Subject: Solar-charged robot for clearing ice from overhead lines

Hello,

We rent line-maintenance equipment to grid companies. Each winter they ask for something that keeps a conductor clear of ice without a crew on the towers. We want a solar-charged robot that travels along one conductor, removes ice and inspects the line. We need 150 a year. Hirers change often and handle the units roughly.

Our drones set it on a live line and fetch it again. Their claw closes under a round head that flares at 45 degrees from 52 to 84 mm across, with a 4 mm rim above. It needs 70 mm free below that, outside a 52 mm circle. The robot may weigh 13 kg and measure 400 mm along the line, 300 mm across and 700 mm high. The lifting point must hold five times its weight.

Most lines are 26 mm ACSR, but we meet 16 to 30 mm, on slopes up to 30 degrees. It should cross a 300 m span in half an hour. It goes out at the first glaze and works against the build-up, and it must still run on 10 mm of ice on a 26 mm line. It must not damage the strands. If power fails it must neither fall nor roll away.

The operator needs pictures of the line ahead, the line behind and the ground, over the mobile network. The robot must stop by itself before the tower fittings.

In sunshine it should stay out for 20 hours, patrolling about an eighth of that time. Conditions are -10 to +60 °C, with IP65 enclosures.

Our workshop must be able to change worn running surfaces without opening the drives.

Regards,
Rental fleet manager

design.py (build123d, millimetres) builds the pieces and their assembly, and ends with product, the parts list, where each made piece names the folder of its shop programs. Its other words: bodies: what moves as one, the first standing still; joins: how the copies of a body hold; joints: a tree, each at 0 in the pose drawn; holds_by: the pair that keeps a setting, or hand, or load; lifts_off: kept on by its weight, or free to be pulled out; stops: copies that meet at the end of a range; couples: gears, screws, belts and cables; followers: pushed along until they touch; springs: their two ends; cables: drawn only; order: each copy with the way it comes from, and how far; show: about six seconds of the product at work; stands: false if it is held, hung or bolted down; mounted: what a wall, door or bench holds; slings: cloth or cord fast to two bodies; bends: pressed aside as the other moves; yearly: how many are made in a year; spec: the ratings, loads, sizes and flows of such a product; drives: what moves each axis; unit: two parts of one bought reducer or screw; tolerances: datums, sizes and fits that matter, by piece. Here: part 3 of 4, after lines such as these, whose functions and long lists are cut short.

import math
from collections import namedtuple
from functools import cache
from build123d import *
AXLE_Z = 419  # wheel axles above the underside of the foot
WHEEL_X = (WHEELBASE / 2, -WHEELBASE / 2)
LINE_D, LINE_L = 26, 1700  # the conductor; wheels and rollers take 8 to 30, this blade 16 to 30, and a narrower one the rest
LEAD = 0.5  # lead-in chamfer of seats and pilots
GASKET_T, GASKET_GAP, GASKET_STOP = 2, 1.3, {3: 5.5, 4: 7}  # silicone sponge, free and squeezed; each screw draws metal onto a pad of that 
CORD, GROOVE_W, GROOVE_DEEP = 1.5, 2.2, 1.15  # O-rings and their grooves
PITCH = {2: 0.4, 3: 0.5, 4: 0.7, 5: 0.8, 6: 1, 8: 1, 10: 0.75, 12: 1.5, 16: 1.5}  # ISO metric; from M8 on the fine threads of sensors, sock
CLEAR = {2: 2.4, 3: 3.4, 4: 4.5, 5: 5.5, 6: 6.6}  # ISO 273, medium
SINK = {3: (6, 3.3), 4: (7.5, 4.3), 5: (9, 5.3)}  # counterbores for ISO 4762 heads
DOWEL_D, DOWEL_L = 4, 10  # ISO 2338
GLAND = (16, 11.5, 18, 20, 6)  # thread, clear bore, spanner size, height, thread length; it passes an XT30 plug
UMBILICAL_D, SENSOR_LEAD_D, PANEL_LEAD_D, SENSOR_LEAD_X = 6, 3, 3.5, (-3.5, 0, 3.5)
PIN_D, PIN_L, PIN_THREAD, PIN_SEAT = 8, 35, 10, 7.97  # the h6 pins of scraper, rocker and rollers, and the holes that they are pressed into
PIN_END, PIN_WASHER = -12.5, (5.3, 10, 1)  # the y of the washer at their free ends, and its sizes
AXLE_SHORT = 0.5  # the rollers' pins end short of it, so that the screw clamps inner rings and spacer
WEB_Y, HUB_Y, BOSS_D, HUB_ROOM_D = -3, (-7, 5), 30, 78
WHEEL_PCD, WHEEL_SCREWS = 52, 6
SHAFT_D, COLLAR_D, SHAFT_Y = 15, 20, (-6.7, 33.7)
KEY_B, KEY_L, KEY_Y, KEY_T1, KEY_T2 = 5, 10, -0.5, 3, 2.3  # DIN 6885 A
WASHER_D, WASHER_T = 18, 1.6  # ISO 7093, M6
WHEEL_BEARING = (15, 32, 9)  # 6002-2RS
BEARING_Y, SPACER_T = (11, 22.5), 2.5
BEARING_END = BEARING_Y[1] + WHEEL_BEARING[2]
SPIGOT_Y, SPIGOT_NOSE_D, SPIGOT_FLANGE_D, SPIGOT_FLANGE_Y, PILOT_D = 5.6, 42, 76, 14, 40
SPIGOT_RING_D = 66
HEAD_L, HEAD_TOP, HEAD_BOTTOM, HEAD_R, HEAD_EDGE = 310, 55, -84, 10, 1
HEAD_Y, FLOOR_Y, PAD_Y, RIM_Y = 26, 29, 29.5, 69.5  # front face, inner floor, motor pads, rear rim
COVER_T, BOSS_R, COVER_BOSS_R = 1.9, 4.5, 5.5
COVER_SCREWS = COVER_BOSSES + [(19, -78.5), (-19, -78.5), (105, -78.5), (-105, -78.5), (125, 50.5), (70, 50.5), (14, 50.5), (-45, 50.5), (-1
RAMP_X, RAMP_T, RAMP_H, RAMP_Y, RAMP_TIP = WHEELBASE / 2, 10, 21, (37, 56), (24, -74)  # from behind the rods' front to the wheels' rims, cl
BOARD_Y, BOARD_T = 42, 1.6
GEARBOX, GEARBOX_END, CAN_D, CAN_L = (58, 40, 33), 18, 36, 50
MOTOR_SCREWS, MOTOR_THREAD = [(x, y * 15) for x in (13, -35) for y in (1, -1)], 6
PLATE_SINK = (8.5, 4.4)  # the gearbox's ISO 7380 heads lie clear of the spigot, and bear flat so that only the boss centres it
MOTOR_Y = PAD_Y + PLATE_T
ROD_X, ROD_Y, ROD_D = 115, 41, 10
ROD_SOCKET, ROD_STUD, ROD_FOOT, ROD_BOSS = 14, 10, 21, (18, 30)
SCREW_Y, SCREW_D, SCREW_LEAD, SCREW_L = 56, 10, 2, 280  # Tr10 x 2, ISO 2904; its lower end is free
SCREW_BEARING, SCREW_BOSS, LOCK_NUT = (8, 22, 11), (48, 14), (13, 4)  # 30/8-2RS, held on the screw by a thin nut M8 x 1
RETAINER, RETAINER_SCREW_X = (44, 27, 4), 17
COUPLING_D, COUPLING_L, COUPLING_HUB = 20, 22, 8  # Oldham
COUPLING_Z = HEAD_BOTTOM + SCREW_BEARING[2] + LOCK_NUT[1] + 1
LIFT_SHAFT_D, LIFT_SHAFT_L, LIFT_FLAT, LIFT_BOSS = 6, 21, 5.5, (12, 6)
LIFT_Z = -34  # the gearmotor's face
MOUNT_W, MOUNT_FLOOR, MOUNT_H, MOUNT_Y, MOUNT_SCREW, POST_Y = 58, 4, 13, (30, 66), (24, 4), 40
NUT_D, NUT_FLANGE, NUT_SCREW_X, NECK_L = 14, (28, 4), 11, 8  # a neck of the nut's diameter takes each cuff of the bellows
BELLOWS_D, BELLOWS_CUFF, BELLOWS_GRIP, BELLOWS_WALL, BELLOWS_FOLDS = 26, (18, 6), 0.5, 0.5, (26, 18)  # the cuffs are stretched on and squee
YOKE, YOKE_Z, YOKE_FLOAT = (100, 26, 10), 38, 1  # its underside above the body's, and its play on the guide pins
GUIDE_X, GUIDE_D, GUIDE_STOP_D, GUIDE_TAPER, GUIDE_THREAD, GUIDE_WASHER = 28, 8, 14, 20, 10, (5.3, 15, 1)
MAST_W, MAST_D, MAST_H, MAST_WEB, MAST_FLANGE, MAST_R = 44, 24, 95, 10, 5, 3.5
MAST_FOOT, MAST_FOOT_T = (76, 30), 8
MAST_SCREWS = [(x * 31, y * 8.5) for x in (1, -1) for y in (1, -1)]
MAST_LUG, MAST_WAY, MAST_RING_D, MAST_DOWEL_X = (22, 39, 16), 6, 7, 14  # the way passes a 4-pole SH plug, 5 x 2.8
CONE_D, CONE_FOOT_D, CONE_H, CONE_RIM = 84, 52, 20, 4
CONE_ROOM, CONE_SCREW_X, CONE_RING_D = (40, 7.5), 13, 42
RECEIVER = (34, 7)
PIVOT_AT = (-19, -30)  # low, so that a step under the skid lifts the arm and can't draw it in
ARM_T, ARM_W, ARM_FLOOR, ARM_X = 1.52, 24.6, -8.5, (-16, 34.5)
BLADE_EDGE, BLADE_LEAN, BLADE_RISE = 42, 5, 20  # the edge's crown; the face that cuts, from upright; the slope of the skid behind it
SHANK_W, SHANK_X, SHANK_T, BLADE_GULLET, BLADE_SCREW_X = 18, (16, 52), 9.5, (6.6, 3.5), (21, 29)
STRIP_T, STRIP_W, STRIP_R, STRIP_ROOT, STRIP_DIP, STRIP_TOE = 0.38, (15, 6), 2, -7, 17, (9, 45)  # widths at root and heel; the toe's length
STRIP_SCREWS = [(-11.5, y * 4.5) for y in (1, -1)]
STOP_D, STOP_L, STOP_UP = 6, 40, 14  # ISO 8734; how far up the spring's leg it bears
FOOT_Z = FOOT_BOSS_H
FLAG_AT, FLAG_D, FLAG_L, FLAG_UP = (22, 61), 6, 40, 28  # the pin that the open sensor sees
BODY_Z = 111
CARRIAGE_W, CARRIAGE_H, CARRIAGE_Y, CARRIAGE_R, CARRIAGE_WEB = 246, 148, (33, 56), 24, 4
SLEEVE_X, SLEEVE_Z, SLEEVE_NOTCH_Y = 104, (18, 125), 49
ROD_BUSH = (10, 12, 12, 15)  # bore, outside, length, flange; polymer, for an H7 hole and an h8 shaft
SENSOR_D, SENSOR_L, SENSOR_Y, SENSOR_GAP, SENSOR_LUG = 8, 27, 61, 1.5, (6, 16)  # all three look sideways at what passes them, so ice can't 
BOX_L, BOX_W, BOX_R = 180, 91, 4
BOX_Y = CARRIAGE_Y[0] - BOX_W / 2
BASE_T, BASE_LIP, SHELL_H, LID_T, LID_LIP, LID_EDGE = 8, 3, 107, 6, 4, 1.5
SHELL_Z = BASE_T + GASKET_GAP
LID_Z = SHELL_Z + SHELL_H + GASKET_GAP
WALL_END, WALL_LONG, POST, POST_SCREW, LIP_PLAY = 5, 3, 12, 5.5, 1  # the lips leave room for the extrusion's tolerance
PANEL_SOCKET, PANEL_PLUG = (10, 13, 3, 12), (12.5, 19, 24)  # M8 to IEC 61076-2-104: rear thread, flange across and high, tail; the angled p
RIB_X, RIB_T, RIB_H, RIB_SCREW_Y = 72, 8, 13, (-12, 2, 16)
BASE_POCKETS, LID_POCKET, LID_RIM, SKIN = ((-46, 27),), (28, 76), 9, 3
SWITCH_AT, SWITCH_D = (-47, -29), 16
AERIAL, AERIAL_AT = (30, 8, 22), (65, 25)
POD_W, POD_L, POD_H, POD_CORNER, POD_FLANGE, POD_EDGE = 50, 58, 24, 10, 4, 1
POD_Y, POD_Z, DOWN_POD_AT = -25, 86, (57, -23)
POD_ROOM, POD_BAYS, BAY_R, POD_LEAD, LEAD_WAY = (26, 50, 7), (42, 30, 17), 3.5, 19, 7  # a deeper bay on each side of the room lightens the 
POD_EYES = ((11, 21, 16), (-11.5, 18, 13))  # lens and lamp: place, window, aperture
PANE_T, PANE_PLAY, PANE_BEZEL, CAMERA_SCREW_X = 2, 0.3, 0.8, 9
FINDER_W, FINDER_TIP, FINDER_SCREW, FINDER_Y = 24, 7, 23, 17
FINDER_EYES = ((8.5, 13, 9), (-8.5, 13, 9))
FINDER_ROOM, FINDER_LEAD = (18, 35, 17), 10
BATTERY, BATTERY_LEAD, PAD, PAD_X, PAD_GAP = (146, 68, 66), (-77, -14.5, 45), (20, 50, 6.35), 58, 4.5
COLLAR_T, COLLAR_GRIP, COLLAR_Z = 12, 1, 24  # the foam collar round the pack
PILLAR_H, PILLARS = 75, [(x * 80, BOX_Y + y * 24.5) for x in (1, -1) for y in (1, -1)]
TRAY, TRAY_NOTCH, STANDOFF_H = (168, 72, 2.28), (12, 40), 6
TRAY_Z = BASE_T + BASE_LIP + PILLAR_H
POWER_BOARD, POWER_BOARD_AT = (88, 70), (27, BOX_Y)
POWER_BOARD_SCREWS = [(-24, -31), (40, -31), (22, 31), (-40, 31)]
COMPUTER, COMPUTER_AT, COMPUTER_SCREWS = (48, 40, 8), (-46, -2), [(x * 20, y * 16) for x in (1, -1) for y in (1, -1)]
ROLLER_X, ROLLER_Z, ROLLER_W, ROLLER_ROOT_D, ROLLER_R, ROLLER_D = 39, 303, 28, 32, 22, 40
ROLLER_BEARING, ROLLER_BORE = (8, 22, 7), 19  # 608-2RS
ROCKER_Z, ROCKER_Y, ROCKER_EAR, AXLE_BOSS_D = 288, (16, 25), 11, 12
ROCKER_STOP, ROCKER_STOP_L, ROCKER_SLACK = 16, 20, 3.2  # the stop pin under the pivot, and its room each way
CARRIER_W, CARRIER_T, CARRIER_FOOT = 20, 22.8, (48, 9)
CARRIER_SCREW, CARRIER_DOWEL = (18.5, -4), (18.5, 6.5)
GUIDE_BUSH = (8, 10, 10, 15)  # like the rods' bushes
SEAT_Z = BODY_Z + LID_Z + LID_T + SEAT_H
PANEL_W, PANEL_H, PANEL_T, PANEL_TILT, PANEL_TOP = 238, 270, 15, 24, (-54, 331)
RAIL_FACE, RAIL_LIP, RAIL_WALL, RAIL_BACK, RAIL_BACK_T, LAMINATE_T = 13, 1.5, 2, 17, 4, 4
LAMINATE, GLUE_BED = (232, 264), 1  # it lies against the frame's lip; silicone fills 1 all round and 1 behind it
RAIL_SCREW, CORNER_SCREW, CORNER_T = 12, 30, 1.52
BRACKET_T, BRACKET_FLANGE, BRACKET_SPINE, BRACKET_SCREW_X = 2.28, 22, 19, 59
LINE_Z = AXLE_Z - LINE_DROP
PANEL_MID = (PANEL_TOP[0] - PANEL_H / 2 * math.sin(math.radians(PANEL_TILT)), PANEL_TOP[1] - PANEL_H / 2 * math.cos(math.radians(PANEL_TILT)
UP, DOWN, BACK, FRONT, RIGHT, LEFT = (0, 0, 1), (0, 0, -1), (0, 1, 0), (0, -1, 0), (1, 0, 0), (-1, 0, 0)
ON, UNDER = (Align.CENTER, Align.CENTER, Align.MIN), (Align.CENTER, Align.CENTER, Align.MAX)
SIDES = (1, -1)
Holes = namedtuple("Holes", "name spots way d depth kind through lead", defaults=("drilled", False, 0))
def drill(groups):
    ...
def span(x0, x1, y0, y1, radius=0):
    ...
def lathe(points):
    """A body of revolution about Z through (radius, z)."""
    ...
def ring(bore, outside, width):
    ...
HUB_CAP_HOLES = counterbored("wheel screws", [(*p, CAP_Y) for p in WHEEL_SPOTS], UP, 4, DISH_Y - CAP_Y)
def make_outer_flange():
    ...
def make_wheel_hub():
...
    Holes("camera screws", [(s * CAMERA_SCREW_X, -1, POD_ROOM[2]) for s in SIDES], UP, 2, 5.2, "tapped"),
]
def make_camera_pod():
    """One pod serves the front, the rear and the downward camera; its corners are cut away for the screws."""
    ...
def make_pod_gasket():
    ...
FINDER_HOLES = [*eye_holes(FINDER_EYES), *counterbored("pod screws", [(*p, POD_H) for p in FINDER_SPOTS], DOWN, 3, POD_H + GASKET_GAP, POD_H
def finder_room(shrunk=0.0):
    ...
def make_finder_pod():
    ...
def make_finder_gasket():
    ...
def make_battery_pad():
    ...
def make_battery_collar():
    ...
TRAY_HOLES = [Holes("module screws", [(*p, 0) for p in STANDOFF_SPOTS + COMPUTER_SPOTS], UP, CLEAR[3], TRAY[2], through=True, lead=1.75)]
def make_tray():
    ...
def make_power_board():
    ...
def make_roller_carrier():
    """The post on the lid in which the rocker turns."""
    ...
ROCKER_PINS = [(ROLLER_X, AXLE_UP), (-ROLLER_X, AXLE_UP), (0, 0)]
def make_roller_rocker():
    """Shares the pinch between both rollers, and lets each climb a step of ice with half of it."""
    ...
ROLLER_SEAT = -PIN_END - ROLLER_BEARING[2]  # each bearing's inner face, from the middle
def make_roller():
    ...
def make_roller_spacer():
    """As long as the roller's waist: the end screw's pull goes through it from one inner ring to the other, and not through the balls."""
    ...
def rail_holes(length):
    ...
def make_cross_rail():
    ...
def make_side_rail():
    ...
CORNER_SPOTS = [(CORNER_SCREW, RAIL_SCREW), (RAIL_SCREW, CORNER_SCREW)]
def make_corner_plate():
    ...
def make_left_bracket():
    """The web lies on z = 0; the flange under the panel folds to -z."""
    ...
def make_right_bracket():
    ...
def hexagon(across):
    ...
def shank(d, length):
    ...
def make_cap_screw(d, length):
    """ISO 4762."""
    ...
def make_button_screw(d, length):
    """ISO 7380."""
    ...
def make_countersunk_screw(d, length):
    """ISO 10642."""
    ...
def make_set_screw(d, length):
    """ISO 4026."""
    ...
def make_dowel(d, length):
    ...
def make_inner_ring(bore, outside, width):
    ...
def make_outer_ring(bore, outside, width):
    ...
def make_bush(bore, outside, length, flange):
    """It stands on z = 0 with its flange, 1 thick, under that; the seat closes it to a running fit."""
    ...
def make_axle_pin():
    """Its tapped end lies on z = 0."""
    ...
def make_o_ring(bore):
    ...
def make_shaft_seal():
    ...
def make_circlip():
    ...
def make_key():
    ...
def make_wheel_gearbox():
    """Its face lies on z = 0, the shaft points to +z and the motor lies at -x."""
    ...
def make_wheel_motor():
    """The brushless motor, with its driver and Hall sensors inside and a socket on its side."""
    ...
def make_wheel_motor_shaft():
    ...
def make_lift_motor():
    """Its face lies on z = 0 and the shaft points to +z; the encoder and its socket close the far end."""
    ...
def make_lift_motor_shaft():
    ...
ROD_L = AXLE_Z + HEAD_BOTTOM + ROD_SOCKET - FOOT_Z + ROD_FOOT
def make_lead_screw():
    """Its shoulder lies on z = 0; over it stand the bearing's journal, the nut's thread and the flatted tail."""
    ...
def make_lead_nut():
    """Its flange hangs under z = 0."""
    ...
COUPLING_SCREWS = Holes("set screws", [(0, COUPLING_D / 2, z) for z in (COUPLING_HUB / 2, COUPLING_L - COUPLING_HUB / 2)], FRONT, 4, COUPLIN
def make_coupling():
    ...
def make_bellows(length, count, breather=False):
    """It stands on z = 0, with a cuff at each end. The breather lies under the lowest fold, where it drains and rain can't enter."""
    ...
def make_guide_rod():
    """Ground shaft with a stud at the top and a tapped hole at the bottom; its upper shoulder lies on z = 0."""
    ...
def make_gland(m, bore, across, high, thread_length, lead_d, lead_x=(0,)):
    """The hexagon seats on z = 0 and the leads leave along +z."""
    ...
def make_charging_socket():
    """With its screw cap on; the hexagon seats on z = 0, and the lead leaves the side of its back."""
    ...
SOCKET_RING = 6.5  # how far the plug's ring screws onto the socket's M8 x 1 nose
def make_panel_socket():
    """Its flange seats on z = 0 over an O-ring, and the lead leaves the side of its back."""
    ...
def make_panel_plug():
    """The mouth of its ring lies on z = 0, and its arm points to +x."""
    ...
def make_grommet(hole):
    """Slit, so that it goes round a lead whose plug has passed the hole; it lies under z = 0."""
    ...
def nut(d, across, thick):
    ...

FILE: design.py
def make_lock_nut():
    """ISO 10511, M3."""
    with BuildPart() as lock_nut:
        add(nut(3, 5.5, 2.4))
        add(lathe([(1.5, 2.4), (2.6, 2.4), (2.6, 3.6), (2.2, 4), (1.5, 4)]))
    return lock_nut.part


def make_vent():
    with BuildPart() as vent:
        add(lathe([(0, -5), (1.6, -5), (2, -4.6), (2, 0), (3.3, 0), (3.3, 4, 1), (0, 4)]))
        extrude(hexagon(7), 2)
    return vent.part


def make_sensor():
    """Its sensing face lies on z = 0, the lead leaves at +z."""
    return lathe([(0, 0), (SENSOR_D / 2 - LEAD, 0), (SENSOR_D / 2, LEAD), (SENSOR_D / 2, SENSOR_L - 4), (3, SENSOR_L - 4), (3, SENSOR_L), (0, SENSOR_L)])


def make_main_switch():
    with BuildPart() as switch:
        add(lathe([(0, -22), (7, -22), (7, -14), (SWITCH_D / 2, -14), (SWITCH_D / 2, 0), (9, 0), (9, 1), (8, 1.8), (6.2, 1.8), (6.2, 1.2), (5.8, 1.2), (5.8, 1.8), (0, 1.8)]))
        with Locations((0, 0, -22)):
            Box(8, 6, 5, align=UNDER)
    return switch.part


def make_pillar(length, stud):
    with BuildPart() as pillar:
        extrude(hexagon(5.5), length)
        add(lathe([*shank(3, stud), (1.5, 0), (0, 0)]))
        drill([Holes("thread", [(0, 0, length)], DOWN, 3, min(length - 1, 8))])
    return pillar.part


def make_battery():
    with BuildPart() as pack:
        extrude(Plane.YZ * span(-BATTERY[1] / 2, BATTERY[1] / 2, 0, BATTERY[2], 8), BATTERY[0] / 2, both=True)
        with Locations(BATTERY_LEAD):
            Box(8, 10, 14, align=UNDER)
    return pack.part


def make_computer():
    """Cased module, tapped from below; its sockets lie round the top."""
    with BuildPart() as computer:
        extrude(span(-COMPUTER[0] / 2, COMPUTER[0] / 2, -COMPUTER[1] / 2, COMPUTER[1] / 2, 2), COMPUTER[2])
        drill([Holes("threads", [(*p, 0) for p in COMPUTER_SCREWS], UP, 3, 6)])
    return computer.part


def make_camera():
    """Board camera with its lens and night lamp, as it lies in the pod."""
    seat = POD_ROOM[2]
    with BuildPart() as camera:
        extrude(Plane.XY.offset(seat) * span(1 - POD_ROOM[0] / 2, POD_ROOM[0] / 2 - 1, 1 - POD_ROOM[1] / 2, POD_ROOM[1] / 2 - 1, 5), -BOARD_T)
        for y, pane, aperture in POD_EYES:
            r, top = aperture / 2 - 1, POD_H - PANE_T - 0.5
            with Locations((0, y)):
                add(lathe([(0, seat), (r, seat), (r, top), (r - 1.5, top), (r - 3, top - 1.5), (0, top - 1)]))
        with Locations((0, POD_LEAD, seat - BOARD_T)):
            Box(9, 4, 4, align=UNDER)
        drill([Holes("screws", POD_HOLES[-1].spots, DOWN, CLEAR[2], BOARD_T)])
    return camera.part


def make_range_finder():
    with BuildPart() as finder:
        extrude(finder_room(0.15), FINDER_ROOM[2])
        with Locations(*[(0, y, FINDER_ROOM[2]) for y, pane, aperture in FINDER_EYES]):
            Cylinder(FINDER_EYES[0][2] / 2 - 0.2, POD_H - PANE_T - FINDER_ROOM[2] - 0.5, align=ON)
    return finder.part


def disc(d, thick):
    with BuildPart() as body:
        Cylinder(d / 2, thick, align=ON)
    return body.part


def make_aerial():
    """Blade aerial on a threaded stud; it hangs under z = 0."""
    with BuildPart() as aerial:
        extrude(span(-AERIAL[0] / 2, AERIAL[0] / 2, -AERIAL[1] / 2, AERIAL[1] / 2, 2.5), -AERIAL[2])
        fillet(aerial.faces().sort_by(Axis.Z)[0].edges(), 1.5)
        Cylinder(3, BASE_TOP - 1, align=ON)
    return aerial.part


JUNCTION_AT = (-30, -55)


def make_laminate():
    """Glass and cells; z = 0 is the frame's front, and the junction box sits on the back."""
    (w, h), front = LAMINATE, -RAIL_LIP
    with BuildPart() as laminate:
        extrude(Plane.XY.offset(front) * span(-w / 2, w / 2, -h / 2, h / 2), -LAMINATE_T)
        with Locations((*JUNCTION_AT, front - LAMINATE_T)):
            Box(30, 40, 13, align=UNDER)
    return laminate.part


def make_conductor():
    with BuildPart() as line:
        Cylinder(LINE_D / 2, LINE_L, rotation=(0, 90, 0))
    return line.part


# ================================================================ places
def facing(point, way):
    """The place of a part whose z points that way."""
    return Plane(point, z_dir=way).location


def screws(frame, holes, sunk=0.0):
    """The places of screws whose heads bear that far inside the mouths of these holes."""
    way = Vector(holes.way)
    return [frame * facing(Vector(spot) + way * sunk, -way) for spot in holes.spots]


def both_mouths(frame, holes):
    """The places of a grommet at each end of a hole through a thick wall."""
    return screws(frame, holes) + [at * Rot(180, 0, 0) for at in screws(frame, holes, holes.depth)]


def named(groups, name, k=0):
    return [holes for holes in groups if holes.name == name][k]


HEAD = Pos(0, 0, AXLE_Z)
BODY = Pos(0, 0, BODY_Z)
SHELL, LID, TRAY_AT = (BODY * Pos(0, 0, z) for z in (SHELL_Z, LID_Z, TRAY_Z))
FOOT = Pos(0, 0, FOOT_Z)
MAST = HEAD * Pos(0, ROD_Y, HEAD_TOP)
CONE = MAST * Pos(0, 0, MAST_H)
CARRIER, ROCKER = Pos(0, 0, SEAT_Z), Pos(0, 0, ROCKER_Z)
WHEELS = [HEAD * Pos(x, 0, 0) * Rot(-90, 0, 0) for x in WHEEL_X]
SPIGOTS = [wheel * Rot(0, 0, -turn) for wheel, turn in zip(WHEELS, MOTOR_TURN)]
MOTORS = [HEAD * Pos(x, MOTOR_Y, 0) * Rot(90, 0, turn) for x, turn in zip(WHEEL_X, MOTOR_TURN)]
CANS = [motor * Pos(GEARBOX_END - GEARBOX[0], 0, -GEARBOX[2] / 2) * Rot(0, -90, spin) for motor, spin in zip(MOTORS, (0, 180))]
LIFT = HEAD * Pos(0, SCREW_Y, LIFT_Z) * Rot(0, 180, 0)
SCREW = HEAD * Pos(0, SCREW_Y, HEAD_BOTTOM)
COUPLING = HEAD * Pos(0, SCREW_Y, COUPLING_Z)
NUT = BODY * Pos(0, SCREW_Y, YOKE_Z)
GUIDES = [NUT * Pos(s * GUIDE_X, 0, 0) for s in SIDES]
RAMPS = [HEAD * Plane.YZ.offset(s * RAMP_X - RAMP_T / 2).location for s in SIDES]
UPPER_BELLOWS_L = AXLE_Z + HEAD_BOTTOM - RETAINER[2] - BODY_Z - YOKE_Z - YOKE[2]
LOWER_BELLOWS_L = BODY_Z + YOKE_Z - NUT_FLANGE[1] - FOOT_Z + BELLOWS_CUFF[1]
ARM = HEAD * Pos(PIVOT_AT[0], 0, PIVOT_AT[1])
BLADE = ARM * Pos(BLADE_EDGE, 0, -LINE_UNDER) * Rot(0, -BLADE_RISE, 0)
PINS = [facing((x, PIN_END, z), FRONT) for x, z in [(PIVOT_AT[0], AXLE_Z + PIVOT_AT[1]), *[(x, ROCKER_Z + z) for x, z in ROCKER_PINS]]]  # scraper, both rollers, rocker
COIL = ARM * Pos(0, COIL_L / 2, 0) * Rot(90, 0, 0)
ROLLERS = [Pos(s * ROLLER_X, 0, ROLLER_Z) * Rot(-90, 0, 0) for s in SIDES]
PODS = [BODY * Plane((s * (BOX_L / 2 + GASKET_GAP), POD_Y, POD_Z), (0, s, 0), (s, 0, 0)).location for s in SIDES] + [BODY * Plane((*DOWN_POD_AT, -GASKET_GAP), BACK, DOWN).location]
FINDERS = [BODY * Plane((s * (BOX_L / 2 + GASKET_GAP), FINDER_Y, POD_Z), (0, s, 0), (s, 0, 0)).location for s in SIDES]
SQUEEZED = Pos(0, 0, -(GASKET_T + GASKET_GAP) / 2)  # a gasket under the face that lies on z = 0
PANEL = Pos(0, *PANEL_MID) * Rot(90 - PANEL_TILT, 0, 0)
CROSS_RAILS = [PANEL * Rot(0, 0, turn) * Pos(0, -PANEL_H / 2, 0) for turn in (0, 180)]
SIDE_RAILS = [PANEL * Rot(0, 0, turn) * Pos(0, -PANEL_W / 2, 0) for turn in (90, 270)]
CORNERS = [PANEL * Pos(x * PANEL_W / 2, y * PANEL_H / 2, -PANEL_T - CORNER_T) * Rot(0, 0, 90 * k) for k, (x, y) in enumerate(((-1, -1), (1, -1), (1, 1), (-1, 1)))]
BRACKETS = [PANEL * Plane((s * RIB_X, 0, -PANEL_T), BACK, LEFT).location for s in SIDES]
DRIVE_PCB = HEAD * Plane((0, BOARD_Y, 0), LEFT, BACK).location
POWER_PCB = TRAY_AT * Pos(*POWER_BOARD_AT, TRAY[2] + STANDOFF_H)
COMPUTER_PLACE = TRAY_AT * Pos(*COMPUTER_AT, TRAY[2])
BODY_GLANDS = screws(SHELL, named(SHELL_HOLES, "glands"))
SENSORS = [BODY * facing((x, SENSOR_Y, z), RIGHT) for x, z in SENSOR_SPOTS]
CHARGING = screws(SHELL, named(SHELL_HOLES, "charging socket"))[0]
PANEL_INLET = screws(SHELL, named(SHELL_HOLES, "panel socket"))[0]
PLUG = Plane(PANEL_INLET.position, DOWN, LEFT).location * Pos(0, 0, PANEL_SOCKET[2])
SWITCH = LID * Pos(*SWITCH_AT, LID_T)


def on_both_ends(name):
    return [at for k in (0, 1) for at in screws(SHELL, named(SHELL_HOLES, name, k))]


if __name__ == "__main__":
    hub, tread, flange, hub_cap, shaft, spigot = make_wheel_hub(), make_tread(), make_outer_flange(), make_hub_cap(), make_wheel_shaft(), make_bearing_spigot()
    pod, finder_pod = make_camera_pod(), make_finder_pod()
    assembly = Compound(children=[
        Pos(0, 0, LINE_Z) * make_conductor(),  # Conductor-1
        HEAD * make_head_housing(),  # Head housing-1
        HEAD * Pos(0, RIM_Y, 0) * Rot(90, 0, 0) * SQUEEZED * make_head_gasket(),  # Head gasket-1
        HEAD * Pos(0, RIM_Y + GASKET_GAP + COVER_T, 0) * Rot(90, 0, 0) * make_head_cover(),  # Head cover-1
        *[at * make_button_screw(3, 8) for at in screws(HEAD, named(HEAD_HOLES, "cover screws"), -COVER_T)],  # Cover screw
        *[at * make_vent() for at in screws(HEAD, named(HEAD_HOLES, "vent")) + screws(SHELL, named(SHELL_HOLES, "vent"))],  # Vent
        *[at * make_gland(*GLAND, UMBILICAL_D) for at in screws(HEAD, named(HEAD_HOLES, "gland")) + BODY_GLANDS[1:]],  # Gland
        BODY_GLANDS[0] * Rot(0, 0, 90) * make_gland(*GLAND, SENSOR_LEAD_D, SENSOR_LEAD_X),  # Sensor gland-1
        PANEL_INLET * make_panel_socket(),  # Panel socket-1
        PLUG * make_panel_plug(),  # Panel plug-1
        CHARGING * make_charging_socket(),  # Charging socket-1
        *[at * Pos(0, 0, -WALL_LONG - 2.8) * nut(GLAND[0], 19, 2.8) for at in BODY_GLANDS],  # Gland nut
        *[at * make_grommet(LEAD_WAY) for at in on_both_ends("camera lead") + both_mouths(BODY, named(BASE_HOLES, "camera lead"))],  # Camera grommet
        *[at * make_grommet(MAST_WAY) for at in on_both_ends("range finder lead") + both_mouths(HEAD, named(HEAD_HOLES, "receiver lead")) + [CONE * Pos(0, 0, CONE_FLOOR)]],  # Lead grommet
        DRIVE_PCB * make_drive_board(),  # Drive board-1
        *[at * make_button_screw(3, 8) for at in screws(HEAD, named(HEAD_HOLES, "board screws"), -BOARD_T)],  # Drive board screw
        *[at * spigot for at in SPIGOTS],  # Bearing spigot
        *[at * Pos(0, 0, HEAD_Y - GROOVE_DEEP / 2) * make_o_ring(SPIGOT_RING_D) for at in SPIGOTS],  # Spigot O-ring
        *[at * Pos(0, 0, SPIGOT_Y) * make_shaft_seal() for at in SPIGOTS],  # Shaft seal
        *[at * Pos(0, 0, y) * make_outer_ring(*WHEEL_BEARING) for at in WHEELS for y in BEARING_Y],  # Wheel bearing outer
        *[at * Pos(0, 0, y) * make_inner_ring(*WHEEL_BEARING) for at in WHEELS for y in BEARING_Y],  # Wheel bearing inner
        *[at * Pos(0, 0, BEARING_Y[1] - SPACER_T) * make_bearing_spacer() for at in WHEELS],  # Bearing spacer
        *[at * shaft for at in WHEELS],  # Wheel shaft
        *[at * Pos(0, 0, BEARING_END) * make_circlip() for at in WHEELS],  # Circlip
        *[at * Plane((SHAFT_D / 2 - KEY_T1, 0, KEY_Y), UP, RIGHT).location * make_key() for at in WHEELS],  # Key
        *[at * hub for at in WHEELS],  # Wheel hub
        *[at * Pos(0, 0, HUB_Y[0] - WASHER_T) * ring(6.4, WASHER_D, WASHER_T) for at in WHEELS],  # End washer
        *[at * facing((0, 0, HUB_Y[0] - WASHER_T), DOWN) * make_button_screw(6, 12) for at in WHEELS],  # End screw
        *[at * Rot(turn, 0, 0) * tread for at in WHEELS for turn in (0, 180)],  # Tread
        *[at * flange for at in WHEELS],  # Outer flange
        *[at * hub_cap for at in WHEELS],  # Hub cap
        *[at * make_cap_screw(4, 12) for wheel in WHEELS for at in screws(wheel, HUB_CAP_HOLES[0], SINK[4][1])],  # Wheel screw
        *[at * make_wheel_gearbox() for at in MOTORS],  # Wheel gearbox
        *[at * make_wheel_motor() for at in CANS],  # Wheel motor
        *[at * Rot(0, 0, -turn) * make_wheel_motor_shaft() for at, turn in zip(MOTORS, MOTOR_TURN)],  # Wheel motor shaft
        *[at * make_motor_plate() for at in MOTORS],  # Motor plate
        *[at * make_button_screw(4, 6) for motor in MOTORS for at in screws(motor, MOTOR_PLATE_HOLES[0], PLATE_SINK[1])],  # Gearbox screw
        *[HEAD * facing((x, MOTOR_Y, z), BACK) * make_cap_screw(4, 16) for x, z in SPIGOT_SPOTS],  # Spigot screw
        LIFT * make_lift_motor(),  # Lift motor-1
        LIFT * Rot(0, 0, 90) * make_lift_motor_shaft(),  # Lift motor shaft-1
        HEAD * Pos(0, 0, LIFT_Z) * make_lift_mount(),  # Lift mount-1
        *[LIFT * Pos(*p, MOUNT_FLOOR) * make_button_screw(3, 8) for p in LIFT_SCREWS],  # Lift motor screw
        *[at * make_cap_screw(4, 25) for at in screws(HEAD * Pos(0, 0, LIFT_Z), LIFT_MOUNT_HOLES[2], LIFT_MOUNT_HOLES[3].depth)],  # Lift mount screw
        COUPLING * make_coupling(),  # Coupling-1
        *[at * make_set_screw(4, 6) for at in screws(COUPLING, COUPLING_SCREWS, (COUPLING_D + LIFT_SHAFT_D) / 2 - LIFT_FLAT - 6)],  # Set screw
        SCREW * make_outer_ring(*SCREW_BEARING),  # Screw bearing outer-1
        SCREW * make_inner_ring(*SCREW_BEARING),  # Screw bearing inner-1
        SCREW * make_lead_screw(),  # Lead screw-1
        SCREW * Pos(0, 0, SCREW_BEARING[2]) * nut(SCREW_BEARING[0], *LOCK_NUT),  # Bearing nut-1
        SCREW * make_bearing_retainer(),  # Bearing retainer-1
        *[at * make_cap_screw(4, 12) for at in screws(SCREW, RETAINER_HOLES[0])],  # Retainer screw
        *[at * make_landing_ramp() for at in RAMPS],  # Landing ramp
        *[at * make_cap_screw(4, 20) for ramp in RAMPS for at in screws(ramp, RAMP_HOLES[0], RAMP_HOLES[1].depth)],  # Ramp screw
        MAST * make_mast(),  # Mast-1
        *[MAST * Pos(*p, MAST_FOOT_T) * make_cap_screw(5, 16) for p in MAST_SCREWS],  # Mast screw
        *[at * make_dowel(DOWEL_D, DOWEL_L) for at in screws(HEAD, named(HEAD_HOLES, "mast dowels"), DOWEL_L / 2) + screws(SHELL, named(SHELL_HOLES, "carriage dowels"), DOWEL_L - CARRIAGE_WEB)],  # Dowel
        *[at * make_dowel(DOWEL_D, DOWEL_L) for at in screws(LID, named(LID_HOLES, "carrier dowels"), DOWEL_L / 2)],  # Carrier dowel
        *[at * make_o_ring(MAST_RING_D) for seats in MAST_HOLES[-2:] for at in screws(MAST, seats, GROOVE_DEEP / 2)],  # Mast O-ring
        CONE * make_mast_cone(),  # Mast cone-1
        *[at * make_cap_screw(5, 16) for at in screws(CONE, CONE_HOLES[0], SINK[5][1])],  # Cone screw
        CONE * Pos(0, 0, CONE_FLOOR) * disc(*RECEIVER),  # Receiver-1
        CONE * Pos(0, 0, CONE_SEAT - GROOVE_DEEP / 2) * make_o_ring(CONE_RING_D),  # Radome O-ring-1
        CONE * Pos(0, 0, CONE_SEAT) * make_radome(),  # Radome-1
        *[CONE * Pos(*p, CONE_H) * make_button_screw(3, 8) for p in RADOME_SPOTS],  # Radome screw
        HEAD * make_nose(),  # Nose-1
        *[at * make_cap_screw(4, 16) for at in screws(HEAD, NOSE_HOLES[0], NOSE_HOLES[1].depth)],  # Nose screw
        HEAD * facing((STOP_SPOT[0], HEAD_Y - LEAD, STOP_SPOT[1]), FRONT) * make_dowel(STOP_D, STOP_L),  # Stop pin-1

        PINS[0] * make_axle_pin(),  # Scraper pivot-1
        *[at * ring(*PIN_WASHER) for at in PINS],  # Pin washer
        *[at * Pos(0, 0, PIN_WASHER[2]) * make_button_screw(5, 8) for at in PINS],  # Pin screw
        ARM * make_scraper_arm(),  # Scraper arm-1
        BLADE * make_scraper_blade(),  # Scraper blade-1
        ARM * Pos(0, 0, ARM_FLOOR - ARM_T) * make_bonding_strip(),  # Bonding strip-1
        *[ARM * facing((x, 0, ARM_FLOOR - ARM_T), DOWN) * make_button_screw(3, 16) for x in BLADE_SCREW_X],  # Blade screw
        *[ARM * Pos(x, 0, SHANK_TOP) * make_lock_nut() for x in BLADE_SCREW_X],  # Blade nut
        *[ARM * facing((*p, ARM_FLOOR - ARM_T - STRIP_T), DOWN) * make_button_screw(3, 8) for p in STRIP_SCREWS],  # Strip screw
        *[ARM * Pos(*p, ARM_FLOOR) * make_lock_nut() for p in STRIP_SCREWS],  # Strip nut
        COIL * make_scraper_spring(),  # Scraper spring-1
        *[HEAD * Pos(s * ROD_X, ROD_Y, HEAD_BOTTOM + ROD_SOCKET) * make_guide_rod() for s in SIDES],  # Guide rod
        FOOT * make_foot(),  # Foot-1
        FOOT * Pos(*FLAG_AT, FLAG_UP - FLAG_L) * make_dowel(FLAG_D, FLAG_L),  # Flag pin-1
        *[at * make_set_screw(4, 6) for k in (0, 1) for at in screws(FOOT, named(FOOT_HOLES, "pinch screws", k), LEAD)],  # Pinch screw
        *[at * make_cap_screw(5, 16) for at in screws(FOOT, named(FOOT_HOLES, "rod screws"), SINK[5][1])],  # Rod screw
        BODY * make_carriage(),  # Carriage-1
        *[BODY * facing((s * ROD_X, ROD_Y, z), way) * make_bush(*ROD_BUSH) for s in SIDES for z, way in zip(SLEEVE_Z, (UP, DOWN))],  # Rod bush
        NUT * make_nut_yoke(),  # Nut yoke-1
        NUT * make_lead_nut(),  # Lead nut-1
        NUT * Pos(0, 0, YOKE[2]) * make_bellows(UPPER_BELLOWS_L, BELLOWS_FOLDS[0], breather=True),  # Upper bellows-1
        FOOT * Pos(0, SCREW_Y, -BELLOWS_CUFF[1]) * make_bellows(LOWER_BELLOWS_L, BELLOWS_FOLDS[1]),  # Lower bellows-1
        *[at * make_cap_screw(3, 10) for at in screws(NUT, YOKE_HOLES[-2], YOKE_HOLES[-1].depth)],  # Nut screw
        *[at * make_guide_pin() for at in GUIDES],  # Guide pin
        *[at * Pos(0, 0, -GUIDE_WASHER[2]) * ring(*GUIDE_WASHER) for at in GUIDES],  # Guide washer
        *[at * facing((0, 0, -GUIDE_WASHER[2]), DOWN) * make_button_screw(5, 10) for at in GUIDES],  # Guide screw
        *[at * Pos(0, 0, YOKE[2]) * make_roller_spring() for at in GUIDES],  # Roller spring
        *[at * make_cap_screw(5, 20) for at in screws(BODY, CARRIAGE_HOLES[-2], CARRIAGE_HOLES[-1].depth)],  # Beam screw
        *[at * make_sensor() for at in SENSORS],  # Limit sensor
        *[at * Pos(0, 0, SENSOR_LUG[0]) * nut(SENSOR_D, 13, 3) for at in SENSORS],  # Sensor nut
        *[at * make_cap_screw(4, 10) for at in screws(SHELL, named(SHELL_HOLES, "carriage screws"), -CARRIAGE_WEB)],  # Body screw
        SHELL * make_body_shell(),  # Body shell-1
        *[at * SQUEEZED * make_body_gasket() for at in (SHELL, LID)],  # Body gasket
        BODY * make_body_base(),  # Body base-1
        *[at * make_cap_screw(4, 12) for at in screws(BODY, BASE_HOLES[0], SINK[4][1])],  # Base screw
        LID * make_body_lid(),  # Body lid-1
        *[at * make_button_screw(4, 16) for at in screws(LID, LID_HOLES[0])],  # Lid screw
        SWITCH * make_main_switch(),  # Main switch-1
        SWITCH * Pos(0, 0, -SKIN - 3) * nut(SWITCH_D, 19, 3),  # Switch nut-1
        BODY * Pos(*AERIAL_AT, 0) * make_aerial(),  # Aerial-1
        *[at * pod for at in PODS],  # Camera pod
        *[at * SQUEEZED * make_pod_gasket() for at in PODS],  # Pod gasket
        *[at * make_cap_screw(3, 10) for place in PODS for at in screws(place, named(POD_HOLES, "pod screws"))],  # Pod screw
        *[at * make_camera() for at in PODS[:2]],  # Line camera
        PODS[2] * make_camera(),  # Ground camera-1
        *[at * make_cap_screw(2, 6) for place in PODS for at in screws(place, named(POD_HOLES, "camera screws"), -BOARD_T)],  # Camera screw
        *[at * Pos(0, POD_EYES[0][0], POD_H - PANE_T) * disc(POD_EYES[0][1] - PANE_PLAY, PANE_T) for at in PODS],  # Lens window
        *[at * Pos(0, POD_EYES[1][0], POD_H - PANE_T) * disc(POD_EYES[1][1] - PANE_PLAY, PANE_T) for at in PODS],  # Lamp window
        *[at * finder_pod for at in FINDERS],  # Finder pod
        *[at * SQUEEZED * make_finder_gasket() for at in FINDERS],  # Finder gasket
        *[at * make_range_finder() for at in FINDERS],  # Range finder
        *[at * Pos(0, y, POD_H - PANE_T) * disc(pane - PANE_PLAY, PANE_T) for at in FINDERS for y, pane, aperture in FINDER_EYES],  # Finder window
        *[at * make_cap_screw(3, 20) for place in FINDERS for at in screws(place, FINDER_HOLES[-2], FINDER_HOLES[-1].depth)],  # Finder screw
        BODY * Pos(0, BOX_Y, BASE_TOP + PAD_GAP) * make_battery(),  # Battery-1
        *[BODY * Pos(s * PAD_X, BOX_Y, z) * make_battery_pad() for z in (BASE_TOP, TRAY_Z - PAD_GAP) for s in SIDES],  # Battery pad
        BODY * Pos(0, 0, COLLAR_Z) * make_battery_collar(),  # Battery collar-1
        *[BODY * Pos(*p, BASE_TOP) * make_pillar(PILLAR_H, 6) for p in PILLARS],  # Pillar
        TRAY_AT * make_tray(),  # Tray-1
        *[TRAY_AT * Pos(*p, TRAY[2]) * make_button_screw(3, 8) for p in PILLARS],  # Tray screw
        *[POWER_PCB * facing((*p, 0), DOWN) * make_pillar(STANDOFF_H, 6) for p in POWER_BOARD_SCREWS],  # Standoff
        POWER_PCB * make_power_board(),  # Power board-1
        *[POWER_PCB * Pos(*p, BOARD_T) * make_lock_nut() for p in POWER_BOARD_SCREWS],  # Power board nut
        COMPUTER_PLACE * make_computer(),  # Computer-1
        *[at * make_countersunk_screw(3, 6) for at in screws(TRAY_AT, TRAY_HOLES[0], 0.02)],  # Module screw
        CARRIER * make_roller_carrier(),  # Roller carrier-1
        *[CARRIER * Pos(s * CARRIER_SCREW[0], CARRIER_SCREW[1], CARRIER_FOOT[1]) * make_cap_screw(5, 16) for s in SIDES],  # Carrier screw
        *[ROCKER * facing((0, s * CARRIER_T / 2, 0), (0, -s, 0)) * make_bush(*GUIDE_BUSH) for s in SIDES],  # Guide bush
        ROCKER * make_roller_rocker(),  # Roller rocker-1
        PINS[3] * make_axle_pin(),  # Rocker pivot-1
        ROCKER * facing((0, ROCKER_Y[1], -ROCKER_STOP), FRONT) * make_dowel(STOP_D, ROCKER_STOP_L),  # Rocker stop-1
        *[at * make_roller() for at in ROLLERS],  # Roller
        *[at * Pos(0, 0, z) * make_outer_ring(*ROLLER_BEARING) for at in ROLLERS for z in (-ROLLER_SEAT - ROLLER_BEARING[2], ROLLER_SEAT)],  # Roller bearing outer
        *[at * Pos(0, 0, z) * make_inner_ring(*ROLLER_BEARING) for at in ROLLERS for z in (-ROLLER_SEAT - ROLLER_BEARING[2], ROLLER_SEAT)],  # Roller bearing inner
        *[at * Pos(0, 0, -ROLLER_SEAT) * make_roller_spacer() for at in ROLLERS],  # Roller spacer
        *[at * Pos(0, 0, -AXLE_SHORT) * make_axle_pin() for at in PINS[1:3]],  # Roller axle
        PANEL * make_laminate(),  # Laminate-1
        *[at * make_cross_rail() for at in CROSS_RAILS],  # Cross rail
        *[at * make_side_rail() for at in SIDE_RAILS],  # Side rail
        *[at * make_corner_plate() for at in CORNERS],  # Corner plate
        *[at * facing((*p, 0), DOWN) * make_button_screw(3, 5) for at in CORNERS for p in CORNER_SPOTS],  # Corner screw
        BRACKETS[0] * make_right_bracket(),  # Right bracket-1
        BRACKETS[1] * make_left_bracket(),  # Left bracket-1
        *[at * make_button_screw(3, 6) for place in CROSS_RAILS for at in screws(place, rail_holes(PANEL_W)[1], -BRACKET_T)],  # Rail screw
        *[at * make_button_screw(4, 10) for k in (0, 1) for at in screws(LID, named(LID_HOLES, "bracket screws", k), -BRACKET_T) + screws(BODY, named(BASE_HOLES, "bracket screw", k), -BRACKET_T)],  # Bracket screw
    ])


# ================================================================ product
YELLOW = "#f4b41a paint"
ALUMINIUM, SHEET, STAINLESS, HARDENED, ACETAL = "aluminium 6061-T6", "aluminium 5052-H32", "stainless steel 303", "stainless steel 420", "acetal (POM)"


def made(name, material, finish, **more):
    return {name: {"folder": name.lower().replace(" ", "_"), "material": material, "finish": finish, **more}}


def bought(name, what, material=None, finish=None, grams=None, **more):
    given = {"material": material, "finish": finish, "grams": grams}
    return {name: {"bought": what, **{key: value for key, value in given.items() if value}, **more}}


def standard(name, size):
    return bought(name, size, "stainless steel 304", "stainless steel")


def thread(male, d, start, end, pitch=None):
    return {"male": male, "d": d, "pitch": pitch or PITCH[d], "from": list(start), "to": list(end)}


def sealing_screw(name, d, length):
    """For holes that go through the body's wall."""
    return bought(name, f"sealing socket cap screw M{d} x {length}, silicone O-ring under the head, A2", "stainless steel 304", "stainless steel", threads=[thread(True, d, (0, 0, 0), (0, 0, -length))])


def planned(groups, name):
    """The fine threads of a made piece."""
    holes = named(groups, name)
    return [thread(False, holes.d, spot, Vector(spot) + Vector(holes.way) * holes.depth) for spot in holes.spots]


def all_of(name, count, first=1):
    return [f"{name}-{k}" for k in range(first, first + count)]


WHEEL_DRIVE = "brushless worm gear motor 12 V 27 W, 36 rpm, 3.2 N m, 58 x 40, shaft 8 mm, with driver and Hall encoder"
LIFT_DRIVE = "gear motor 37 mm, 12 V, 70:1, 120 rpm, 0.5 N m, encoder"
LEAD_SCREW = "trapezoidal lead screw Tr10 x 2 with flanged bronze nut, one end machined"
SCREW_RACE = "double-row angular contact ball bearing 30/8-2RS, 8 x 22 x 11"
AXLE_PIN = "ground hinge pin 8 h6 x 35 with head 12 x 1.5, hardened stainless, end tapped M5"
SENSOR = "inductive limit switch M8 x 1, 27 long, flush, 3 mm on any metal, NPN, 10 to 30 V, IP67"
MAIN_SWITCH = "panel push button 16 mm, latching, flush, 3 A, IP67"

pieces = {
    **bought("Conductor", "overhead conductor ACSR 26 mm", "aluminium", "#4a5058 paint"),
    **made("Head housing", ALUMINIUM, YELLOW), **made("Head cover", SHEET, YELLOW), **made("Head gasket", "foam", "black rubber"),
    **made("Drive board", "FR4", "green"), **made("Power board", "FR4", "green"),
    **made("Bearing spigot", ALUMINIUM, "black anodised aluminium"), **made("Bearing spacer", STAINLESS, "stainless steel"), **made("Wheel shaft", STAINLESS, "stainless steel"),
    **made("Wheel hub", ALUMINIUM, "#16181f anodised aluminium"), **made("Outer flange", ALUMINIUM, "#77838f anodised aluminium"), **made("Hub cap", ALUMINIUM, "#667788 anodised aluminium"),
    **made("Tread", "TPU", "black rubber"), **made("Motor plate", SHEET, "aluminium"), **made("Lift mount", ALUMINIUM, "aluminium"), **made("Bearing retainer", ALUMINIUM, "aluminium"),
    **made("Nut yoke", ALUMINIUM, "aluminium"), **made("Guide pin", ALUMINIUM, "aluminium"), **made("Landing ramp", ACETAL, "black plastic"),
    **made("Mast", ALUMINIUM, YELLOW), **made("Mast cone", ALUMINIUM, YELLOW), **made("Radome", "ASA", "#3fa9dc plastic"),
    **made("Nose", ALUMINIUM, YELLOW), **made("Scraper arm", "stainless steel 304", "stainless steel"),
    **made("Scraper blade", ACETAL, "black plastic"),  # the conductive, carbon-filled black grade
    **made("Scraper spring", "stainless spring steel 301", "stainless steel"), **made("Bonding strip", "stainless spring steel 301", "stainless steel", flexible=True),
    **made("Foot", ALUMINIUM, YELLOW), **made("Carriage", ALUMINIUM, YELLOW, threads=planned(CARRIAGE_JIG_HOLES, "sensors")),
    **made("Body shell", "aluminium 6063-T6", YELLOW), **made("Body base", ALUMINIUM, YELLOW), **made("Body lid", ALUMINIUM, YELLOW), **made("Body gasket", "foam", "#e0a020 rubber"),
    **made("Camera pod", ALUMINIUM, YELLOW), **made("Pod gasket", "foam", "#e0a020 rubber"), **made("Finder pod", ALUMINIUM, YELLOW), **made("Finder gasket", "foam", "#e0a020 rubber"),
    **made("Tray", SHEET, "aluminium"), **made("Battery pad", "foam", "black rubber"), **made("Battery collar", "foam", "black rubber"),  # all foam is closed-cell silicone sponge
    **made("Roller carrier", ALUMINIUM, "#3a3430 anodised aluminium"), **made("Roller rocker", ALUMINIUM, "#3a3430 anodised aluminium"), **made("Roller", ACETAL, "black plastic"),  # the blade's conductive grade, which bonds the rocker
    **made("Roller spring", "stainless steel 304", "stainless steel"), **made("Roller spacer", STAINLESS, "stainless steel"),
    **made("Cross rail", "aluminium 6063-T6", YELLOW), **made("Side rail", "aluminium 6063-T6", YELLOW), **made("Corner plate", SHEET, "aluminium"),
    **made("Right bracket", SHEET, YELLOW), **made("Left bracket", SHEET, YELLOW),
    **bought("Wheel gearbox", WHEEL_DRIVE, "zinc alloy", "zinc alloy", 230, threads=[thread(False, 4, (*p, 0), (*p, -MOTOR_THREAD)) for p in MOTOR_SCREWS]),
    **bought("Wheel motor", WHEEL_DRIVE, "steel", "nickel", 160), **bought("Wheel motor shaft", WHEEL_DRIVE, "steel", "steel", 18),
    **bought("Lift motor", LIFT_DRIVE, "steel", "zinc steel", 195, threads=[thread(False, 3, (*p, 0), (*p, -4.5)) for p in LIFT_THREADS]), **bought("Lift motor shaft", LIFT_DRIVE, "steel", "steel", 6),
    **bought("Lead screw", LEAD_SCREW, "stainless steel 304", "stainless steel", 148, threads=[thread(True, SCREW_BEARING[0], (0, 0, SCREW_BEARING[2]), (0, 0, SCREW_BEARING[2] + LOCK_NUT[1] + 0.8))]),
    **bought("Lead nut", LEAD_SCREW, "phosphor bronze", "bronze", 36, threads=[thread(False, 3, (s * NUT_SCREW_X, 0, 0), (s * NUT_SCREW_X, 0, -NUT_FLANGE[1])) for s in SIDES]),
    **bought("Coupling", "Oldham coupling 20 x 22, bores 6 and 6, 1.6 N m", "aluminium", "aluminium", 14, threads=[thread(False, 4, spot, (0, LIFT_SHAFT_D / 2, spot[2])) for spot in COUPLING_SCREWS.spots]),
    **{name: entry for name, length, ends, extra in (("Upper bellows", UPPER_BELLOWS_L, (50, 260), " and a breather hole"), ("Lower bellows", LOWER_BELLOWS_L, (35, 180), ""))
       for entry in bought(name, f"bellows of coated fabric 14 x 26 with rubber cuffs{extra}, {length:g} long, closes to {ends[0]} and opens to {ends[1]}", "fabric", "black rubber", 15).values()},
    **bought("Guide rod", f"ground guide shaft {ROD_D} h8 x {ROD_L}, hardened, stud M6 and tapped M5", HARDENED, "stainless steel", 206, threads=[thread(True, 6, (0, 0, 0), (0, 0, ROD_STUD)), thread(False, 5, (0, 0, -ROD_L), (0, 0, 12 - ROD_L))]),
    # The wheels' and rollers' ball bearings are stainless and have two lip seals (2RS), which their names can't say
    **bought("Wheel bearing outer", "BEARING 6002"), **bought("Wheel bearing inner", "BEARING 6002"), **bought("Roller bearing outer", "BEARING 608"), **bought("Roller bearing inner", "BEARING 608"),
    **bought("Screw bearing outer", SCREW_RACE, "bearing steel", "steel", 15), **bought("Screw bearing inner", SCREW_RACE, "bearing steel", "steel", 5),
    **bought("Rod bush", "polymer flange bearing 10 x 12 x 12, flange 15", "PA6", "#4a4d50 plastic", 0.7), **bought("Guide bush", "polymer flange bearing 8 x 10 x 10, flange 15", "PA6", "#4a4d50 plastic", 0.6),
    **{name: entry for name in ("Scraper pivot", "Rocker pivot", "Roller axle")
       for entry in bought(name, AXLE_PIN, HARDENED, "stainless steel", 13.5, threads=[thread(False, 5, (0, 0, 0), (0, 0, -PIN_THREAD))]).values()},
    **bought("Guide washer", "large washer ISO 7093 M5, 15 x 1", "stainless steel 304", "stainless steel", 1.2),
    **bought("Stop pin", "hardened dowel pin 6 m6 x 40, ISO 8734", HARDENED, "stainless steel", 8.7),
    **bought("Shaft seal", "rotary shaft seal 20 x 30 x 5, type A, nbr", "rubber", "black rubber", 4),
    **bought("Spigot O-ring", f"ORING {SPIGOT_RING_D}x{CORD}"), **bought("Mast O-ring", f"ORING {MAST_RING_D}x{CORD}"), **bought("Radome O-ring", f"ORING {CONE_RING_D}x{CORD}"),
    **bought("Circlip", "shaft circlip DIN 471 15 x 1, groove 14.3 x 1.1", "spring steel", "blackened spring steel", 0.7, flexible=True),
    **bought("Key", "parallel key DIN6885 A 5 x 5 x 10", "stainless steel 304", "stainless steel", 1.8), **bought("End washer", "large washer ISO 7093 M6, 18 x 1.6", "stainless steel 304", "stainless steel", 2.8),
    **{name: entry for name, leads in (("Gland", "one cable"), ("Sensor gland", "three cables"))
       for entry in bought(name, f"brass cable gland M{GLAND[0]} x 1.5 x {GLAND[4]} with slit insert for {leads} with plugs, IP66", "brass", "nickel-plated", 22, threads=[thread(True, GLAND[0], (0, 0, 0), (0, 0, -GLAND[4]))]).values()},
    **bought("Panel socket", "sealed panel socket M8, 3 poles, 3 A, rear thread M10 x 0.75, with O-ring and leads, IP67", "brass", "nickel-plated", 7,
             threads=[thread(True, PANEL_SOCKET[0], (0, 0, 0), (0, 0, -WALL_END)), thread(True, 8, (0, 0, PANEL_SOCKET[2]), (0, 0, PANEL_SOCKET[2] + SOCKET_RING))]),
    **bought("Panel plug", "sealed angled cable plug M8, 3 poles, 3 A, with screw ring, IP67", "PA6", "black plastic", 6, threads=[thread(False, 8, (0, 0, 0), (0, 0, SOCKET_RING))]),
    **bought("Gland nut", "locknut M16 x 1.5 for cable glands", "brass", "nickel-plated", 2, threads=[thread(False, GLAND[0], (0, 0, 0), (0, 0, 2.8))]),
    **bought("Charging socket", "sealed panel socket M12 x 1.5, 2 poles, 4 A, with O-ring and screw cap, IP67", "brass", "nickel-plated", 14, threads=[thread(True, 12, (0, 0, 0), (0, 0, -5))]),
    **{name: entry for name, hole in (("Camera grommet", LEAD_WAY), ("Lead grommet", MAST_WAY)) for entry in bought(name, f"slit cable grommet for a {hole} mm hole, silicone", "silicone", "black rubber", 0.2).values()},
    **bought("Vent", "membrane breather plug M4, IP67", "stainless steel 304", "blackened steel", 1.5, threads=[thread(True, 4, (0, 0, 0), (0, 0, -5))]),
    **bought("Limit sensor", SENSOR, "brass", "nickel-plated", 12, threads=[thread(True, SENSOR_D, (0, 0, 0), (0, 0, SENSOR_L - 4))]),
    **bought("Sensor nut", "panel nut M8 x 1", "brass", "nickel-plated", 2, threads=[thread(False, SENSOR_D, (0, 0, 0), (0, 0, 3))]),
    **bought("Main switch", MAIN_SWITCH, "stainless steel 304", "stainless steel", 14, threads=[thread(True, SWITCH_D, (0, 0, 0), (0, 0, -14), 1)]),
    **bought("Switch nut", "panel nut M16 x 1", "brass", "nickel-plated", 3, threads=[thread(False, SWITCH_D, (0, 0, 0), (0, 0, 3), 1)]),
    **bought("Aerial", "LTE blade antenna, stud M6, IP67", "ASA", "black plastic", 12, threads=[thread(True, 6, (0, 0, 0), (0, 0, BASE_TOP - 1))]),
    **bought("Receiver", "GNSS receiver with patch antenna, 34 x 7, 5 V 0.2 W, self-adhesive", "ceramic", "beige plastic", 18),
    **bought("Line camera", "camera module 8 MP, 127.5 degrees, with night lamp, 5 V 1 W", "FR4", "black plastic", 16),
    **bought("Ground camera", "day and night camera module 5 MP, 127.5 degrees, with night lamp, 5 V 1 W", "FR4", "black plastic", 16),
    **bought("Range finder", "laser range finder module 8 m, 5 V 0.35 W", "PC", "black plastic", 8),
    **bought("Lens window", "optical window 20.7 x 2, hard-coated polycarbonate", "PC", "clear", 0.8), **bought("Lamp window", "diffusing window 17.7 x 2, polycarbonate", "PC", "#e8e4dc plastic", 0.6),
    **bought("Finder window", "optical window 12.7 x 2, hard-coated polycarbonate", "PC", "clear", 0.3),
    **bought("Battery", "lithium iron phosphate battery pack 12.8 V 15 Ah, with protection board, thermistor and heater", "cells in shrink sleeve", "blue plastic", 1250),
    **bought("Computer", "vision computer module with LTE modem and three camera inputs, 5 V 3 W", "aluminium", "black anodised aluminium", 45, threads=[thread(False, 3, (*p, 0), (*p, 6)) for p in COMPUTER_SCREWS]),
    **bought("Laminate", "solar panel laminate 6 V 10 W, 232 x 264, with junction box", "glass", "#0b1a33 paint", 560),
    **bought("Pillar", "hexagon standoff male-female M3 x 75", "brass", "nickel-plated", 15, threads=[thread(True, 3, (0, 0, 0), (0, 0, -6)), thread(False, 3, (0, 0, PILLAR_H), (0, 0, PILLAR_H - 8))]),
    **bought("Standoff", "hexagon standoff male-female M3 x 6", "brass", "nickel-plated", 1.4, threads=[thread(True, 3, (0, 0, 0), (0, 0, -6)), thread(False, 3, (0, 0, STANDOFF_H), (0, 0, 1))]),
    **sealing_screw("Pod screw", 3, 10), **sealing_screw("Finder screw", 3, 20),
}

for name, size in {
    "Cover screw": "ISO7380 M3x8", "Drive board screw": "ISO7380 M3x8", "End screw": "ISO7380 M6x12", "Wheel screw": "ISO4762 M4x12", "Gearbox screw": "ISO7380 M4x6", "Spigot screw": "ISO4762 M4x16",
    "Lift motor screw": "ISO7380 M3x8", "Lift mount screw": "ISO4762 M4x25", "Set screw": "ISO4026 M4x6", "Mast screw": "ISO4762 M5x16", "Dowel": "ISO2338 4x10",
    "Cone screw": "ISO4762 M5x16", "Radome screw": "ISO7380 M3x8", "Nose screw": "ISO4762 M4x16", "Blade screw": "ISO7380 M3x16", "Blade nut": "ISO10511 M3", "Rod screw": "ISO4762 M5x16",
    "Nut screw": "ISO4762 M3x10", "Body screw": "ISO4762 M4x10", "Base screw": "ISO4762 M4x12", "Lid screw": "ISO7380 M4x16", "Guide screw": "ISO7380 M5x10", "Camera screw": "ISO4762 M2x6",
    "Tray screw": "ISO7380 M3x8", "Module screw": "ISO10642 M3x6", "Power board nut": "ISO10511 M3", "Corner screw": "ISO7380 M3x5", "Rail screw": "ISO7380 M3x6",
    "Bracket screw": "ISO7380 M4x10", "Bearing nut": "ISO4035 M8x1", "Retainer screw": "ISO4762 M4x12", "Ramp screw": "ISO4762 M4x20", "Pin washer": "ISO7089 M5", "Pin screw": "ISO7380 M5x8",
    "Flag pin": "ISO2338 6x40", "Pinch screw": "ISO4026 M4x6", "Beam screw": "ISO4762 M5x20", "Carrier screw": "ISO4762 M5x16", "Carrier dowel": "ISO2338 4x10", "Rocker stop": "ISO2338 6x20",
    "Strip screw": "ISO7380 M3x8", "Strip nut": "ISO10511 M3",
}.items():
    pieces |= standard(name, size)


def wheel_body(k):
    one = ["Wheel shaft", "Wheel motor shaft", "Bearing spacer", "Circlip", "Key", "Wheel hub", "End washer", "End screw", "Outer flange", "Hub cap"]
    return [f"{name}-{k}" for name in one] + all_of("Tread", 2, 2 * k - 1) + all_of("Wheel bearing inner", 2, 2 * k - 1) + all_of("Wheel screw", WHEEL_SCREWS, WHEEL_SCREWS * (k - 1) + 1)


def every(counts):
    return [copy for name, count in counts.items() for copy in all_of(name, count)]


bodies = {
    "line": ["Conductor-1"],
    "head": every({"Head housing": 1, "Head gasket": 1, "Head cover": 1, "Cover screw": len(COVER_SCREWS), "Vent": 1, "Gland": 1, "Drive board": 1, "Drive board screw": 3, "Bearing spigot": 2, "Spigot O-ring": 2,
                   "Shaft seal": 2, "Wheel bearing outer": 4, "Wheel gearbox": 2, "Wheel motor": 2, "Motor plate": 2, "Gearbox screw": 8, "Spigot screw": 8, "Lift motor": 1, "Lift mount": 1, "Lift motor screw": 4,
                   "Lift mount screw": 2, "Bearing retainer": 1, "Retainer screw": 2, "Landing ramp": 2, "Ramp screw": 2,
                   "Screw bearing outer": 1, "Mast": 1, "Mast screw": 4, "Dowel": 2, "Mast O-ring": 4, "Mast cone": 1, "Cone screw": 2, "Receiver": 1,
                   "Radome O-ring": 1, "Radome": 1, "Radome screw": 4, "Nose": 1, "Nose screw": 3, "Stop pin": 1, "Scraper pivot": 1, "Pin washer": 1, "Pin screw": 1,
                   "Scraper spring": 1, "Guide rod": 2, "Foot": 1, "Flag pin": 1, "Pinch screw": 4, "Rod screw": 2, "Upper bellows": 1, "Lower bellows": 1})
    + all_of("Lead grommet", 3, 3),
    "front wheel": wheel_body(1),
    "rear wheel": wheel_body(2),
    "screw": every({"Lead screw": 1, "Lift motor shaft": 1, "Coupling": 1, "Set screw": 2, "Bearing nut": 1, "Screw bearing inner": 1}),
    "yoke": every({"Nut yoke": 1, "Lead nut": 1, "Nut screw": 2}),
    "scraper": every({"Scraper arm": 1, "Scraper blade": 1, "Bonding strip": 1, "Blade screw": 2, "Blade nut": 2, "Strip screw": 2, "Strip nut": 2}),
    "body": every({"Carriage": 1, "Rod bush": 4, "Beam screw": 2, "Limit sensor": 3, "Sensor nut": 3, "Body screw": 4, "Body shell": 1, "Body gasket": 2, "Body base": 1, "Base screw": 4, "Body lid": 1,
                   "Lid screw": 4, "Gland nut": 2, "Main switch": 1, "Switch nut": 1, "Aerial": 1, "Camera pod": 3, "Pod gasket": 3, "Pod screw": 12, "Line camera": 2, "Ground camera": 1, "Camera screw": 6,
                   "Lens window": 3, "Lamp window": 3, "Finder pod": 2, "Finder gasket": 2, "Range finder": 2, "Finder window": 4, "Finder screw": 4, "Battery": 1, "Battery pad": 4, "Pillar": 4, "Tray": 1,
                   "Tray screw": 4, "Standoff": 4, "Power board": 1, "Power board nut": 4, "Computer": 1, "Module screw": 8, "Guide pin": 2, "Guide washer": 2, "Guide screw": 2, "Roller spring": 2, "Laminate": 1, "Cross rail": 2, "Side rail": 2,
                   "Corner plate": 4, "Corner screw": 8, "Right bracket": 1, "Left bracket": 1, "Rail screw": 4, "Bracket screw": 8, "Camera grommet": 4, "Lead grommet": 2, "Sensor gland": 1, "Panel socket": 1, "Panel plug": 1, "Charging socket": 1, "Battery collar": 1,
                   "Roller carrier": 1, "Guide bush": 2, "Carrier screw": 2, "Carrier dowel": 2}) + ["Vent-2", "Gland-2", *all_of("Dowel", 2, 3)],
    "rocker": every({"Roller rocker": 1, "Rocker pivot": 1, "Rocker stop": 1, "Roller axle": 2, "Roller bearing inner": 4, "Roller spacer": 2}) + all_of("Pin washer", 3, 2) + all_of("Pin screw", 3, 2),
    "front roller": ["Roller-1", *all_of("Roller bearing outer", 2)],
    "rear roller": ["Roller-2", *all_of("Roller bearing outer", 2, 3)],
}

joins = [
    *[[f"{part}-{n}", f"{seat}-{(n + 1) // 2}", "press"] for n in range(1, 5) for part, seat in (("Wheel bearing outer", "Bearing spigot"), ("Wheel bearing inner", "Wheel shaft"), ("Roller bearing outer", "Roller"))],
    *[[f"{part}-{k}", f"{seat}-{k}", how] for k in (1, 2) for part, seat, how in (("Shaft seal", "Bearing spigot", "press"), ("Circlip", "Wheel shaft", "snap"))],
    *[[copy, "Carriage-1", "press"] for copy in all_of("Rod bush", 4)],
    *[[copy, "Roller carrier-1", "press"] for copy in all_of("Guide bush", 2)],
    *[[copy, "Roller rocker-1", "press"] for copy in ("Rocker pivot-1", "Rocker stop-1", *all_of("Roller axle", 2))],
    *[[copy, "Body lid-1", "press"] for copy in all_of("Carrier dowel", 2)],
    ["Upper bellows-1", "Bearing retainer-1", "press"], ["Lower bellows-1", "Foot-1", "press"],  # elastic cuffs, like those on the nut's necks
    ["Battery collar-1", "Battery-1", "press"],
    *[[f"Dowel-{n}", "Head housing-1" if n < 3 else "Body shell-1", "press"] for n in range(1, 5)],
    ["Flag pin-1", "Foot-1", "press"], ["Stop pin-1", "Nose-1", "press"], ["Scraper pivot-1", "Nose-1", "press"], ["Screw bearing outer-1", "Head housing-1", "press"],
    *[[f"Camera grommet-{k + 1}", f"{wall}-1", "press"] for k, wall in enumerate(("Body shell", "Body shell", "Body base", "Body base"))],
    *[[f"Lead grommet-{k + 1}", f"{wall}-1", "press"] for k, wall in enumerate(("Body shell", "Body shell", "Head housing", "Head housing", "Mast cone"))],
    ["Receiver-1", "Mast cone-1", "glue"],  # its own adhesive pad
    *[[f"Battery pad-{n}", "Body base-1" if n < 3 else "Battery-1", "glue"] for n in range(1, 5)],  # self-adhesive
    *[[f"{pane}-{k}", f"Camera pod-{k}", "glue"] for k in (1, 2, 3) for pane in ("Lens window", "Lamp window")],  # silicone
    *[[f"Finder window-{n}", f"Finder pod-{(n + 1) // 2}", "glue"] for n in range(1, 5)],
    *[["Laminate-1", copy, "glue"] for copy in all_of("Cross rail", 2) + all_of("Side rail", 2)],
]


def put(copies, way=None, travel=40, **more):
    step = {"put": [copies] if isinstance(copies, str) else copies, **more}
    return step | ({"from": list(way), "travel": travel} if way else {})


def group(name, *steps):
    return {"group": name, "steps": list(steps)}


def axis_of(place, way=UP):
    return tuple(round(v, 4) for v in (place * Pos(way)).position - place.position)


def bearing(name, n):
    return [f"{name} outer-{n}", f"{name} inner-{n}"]
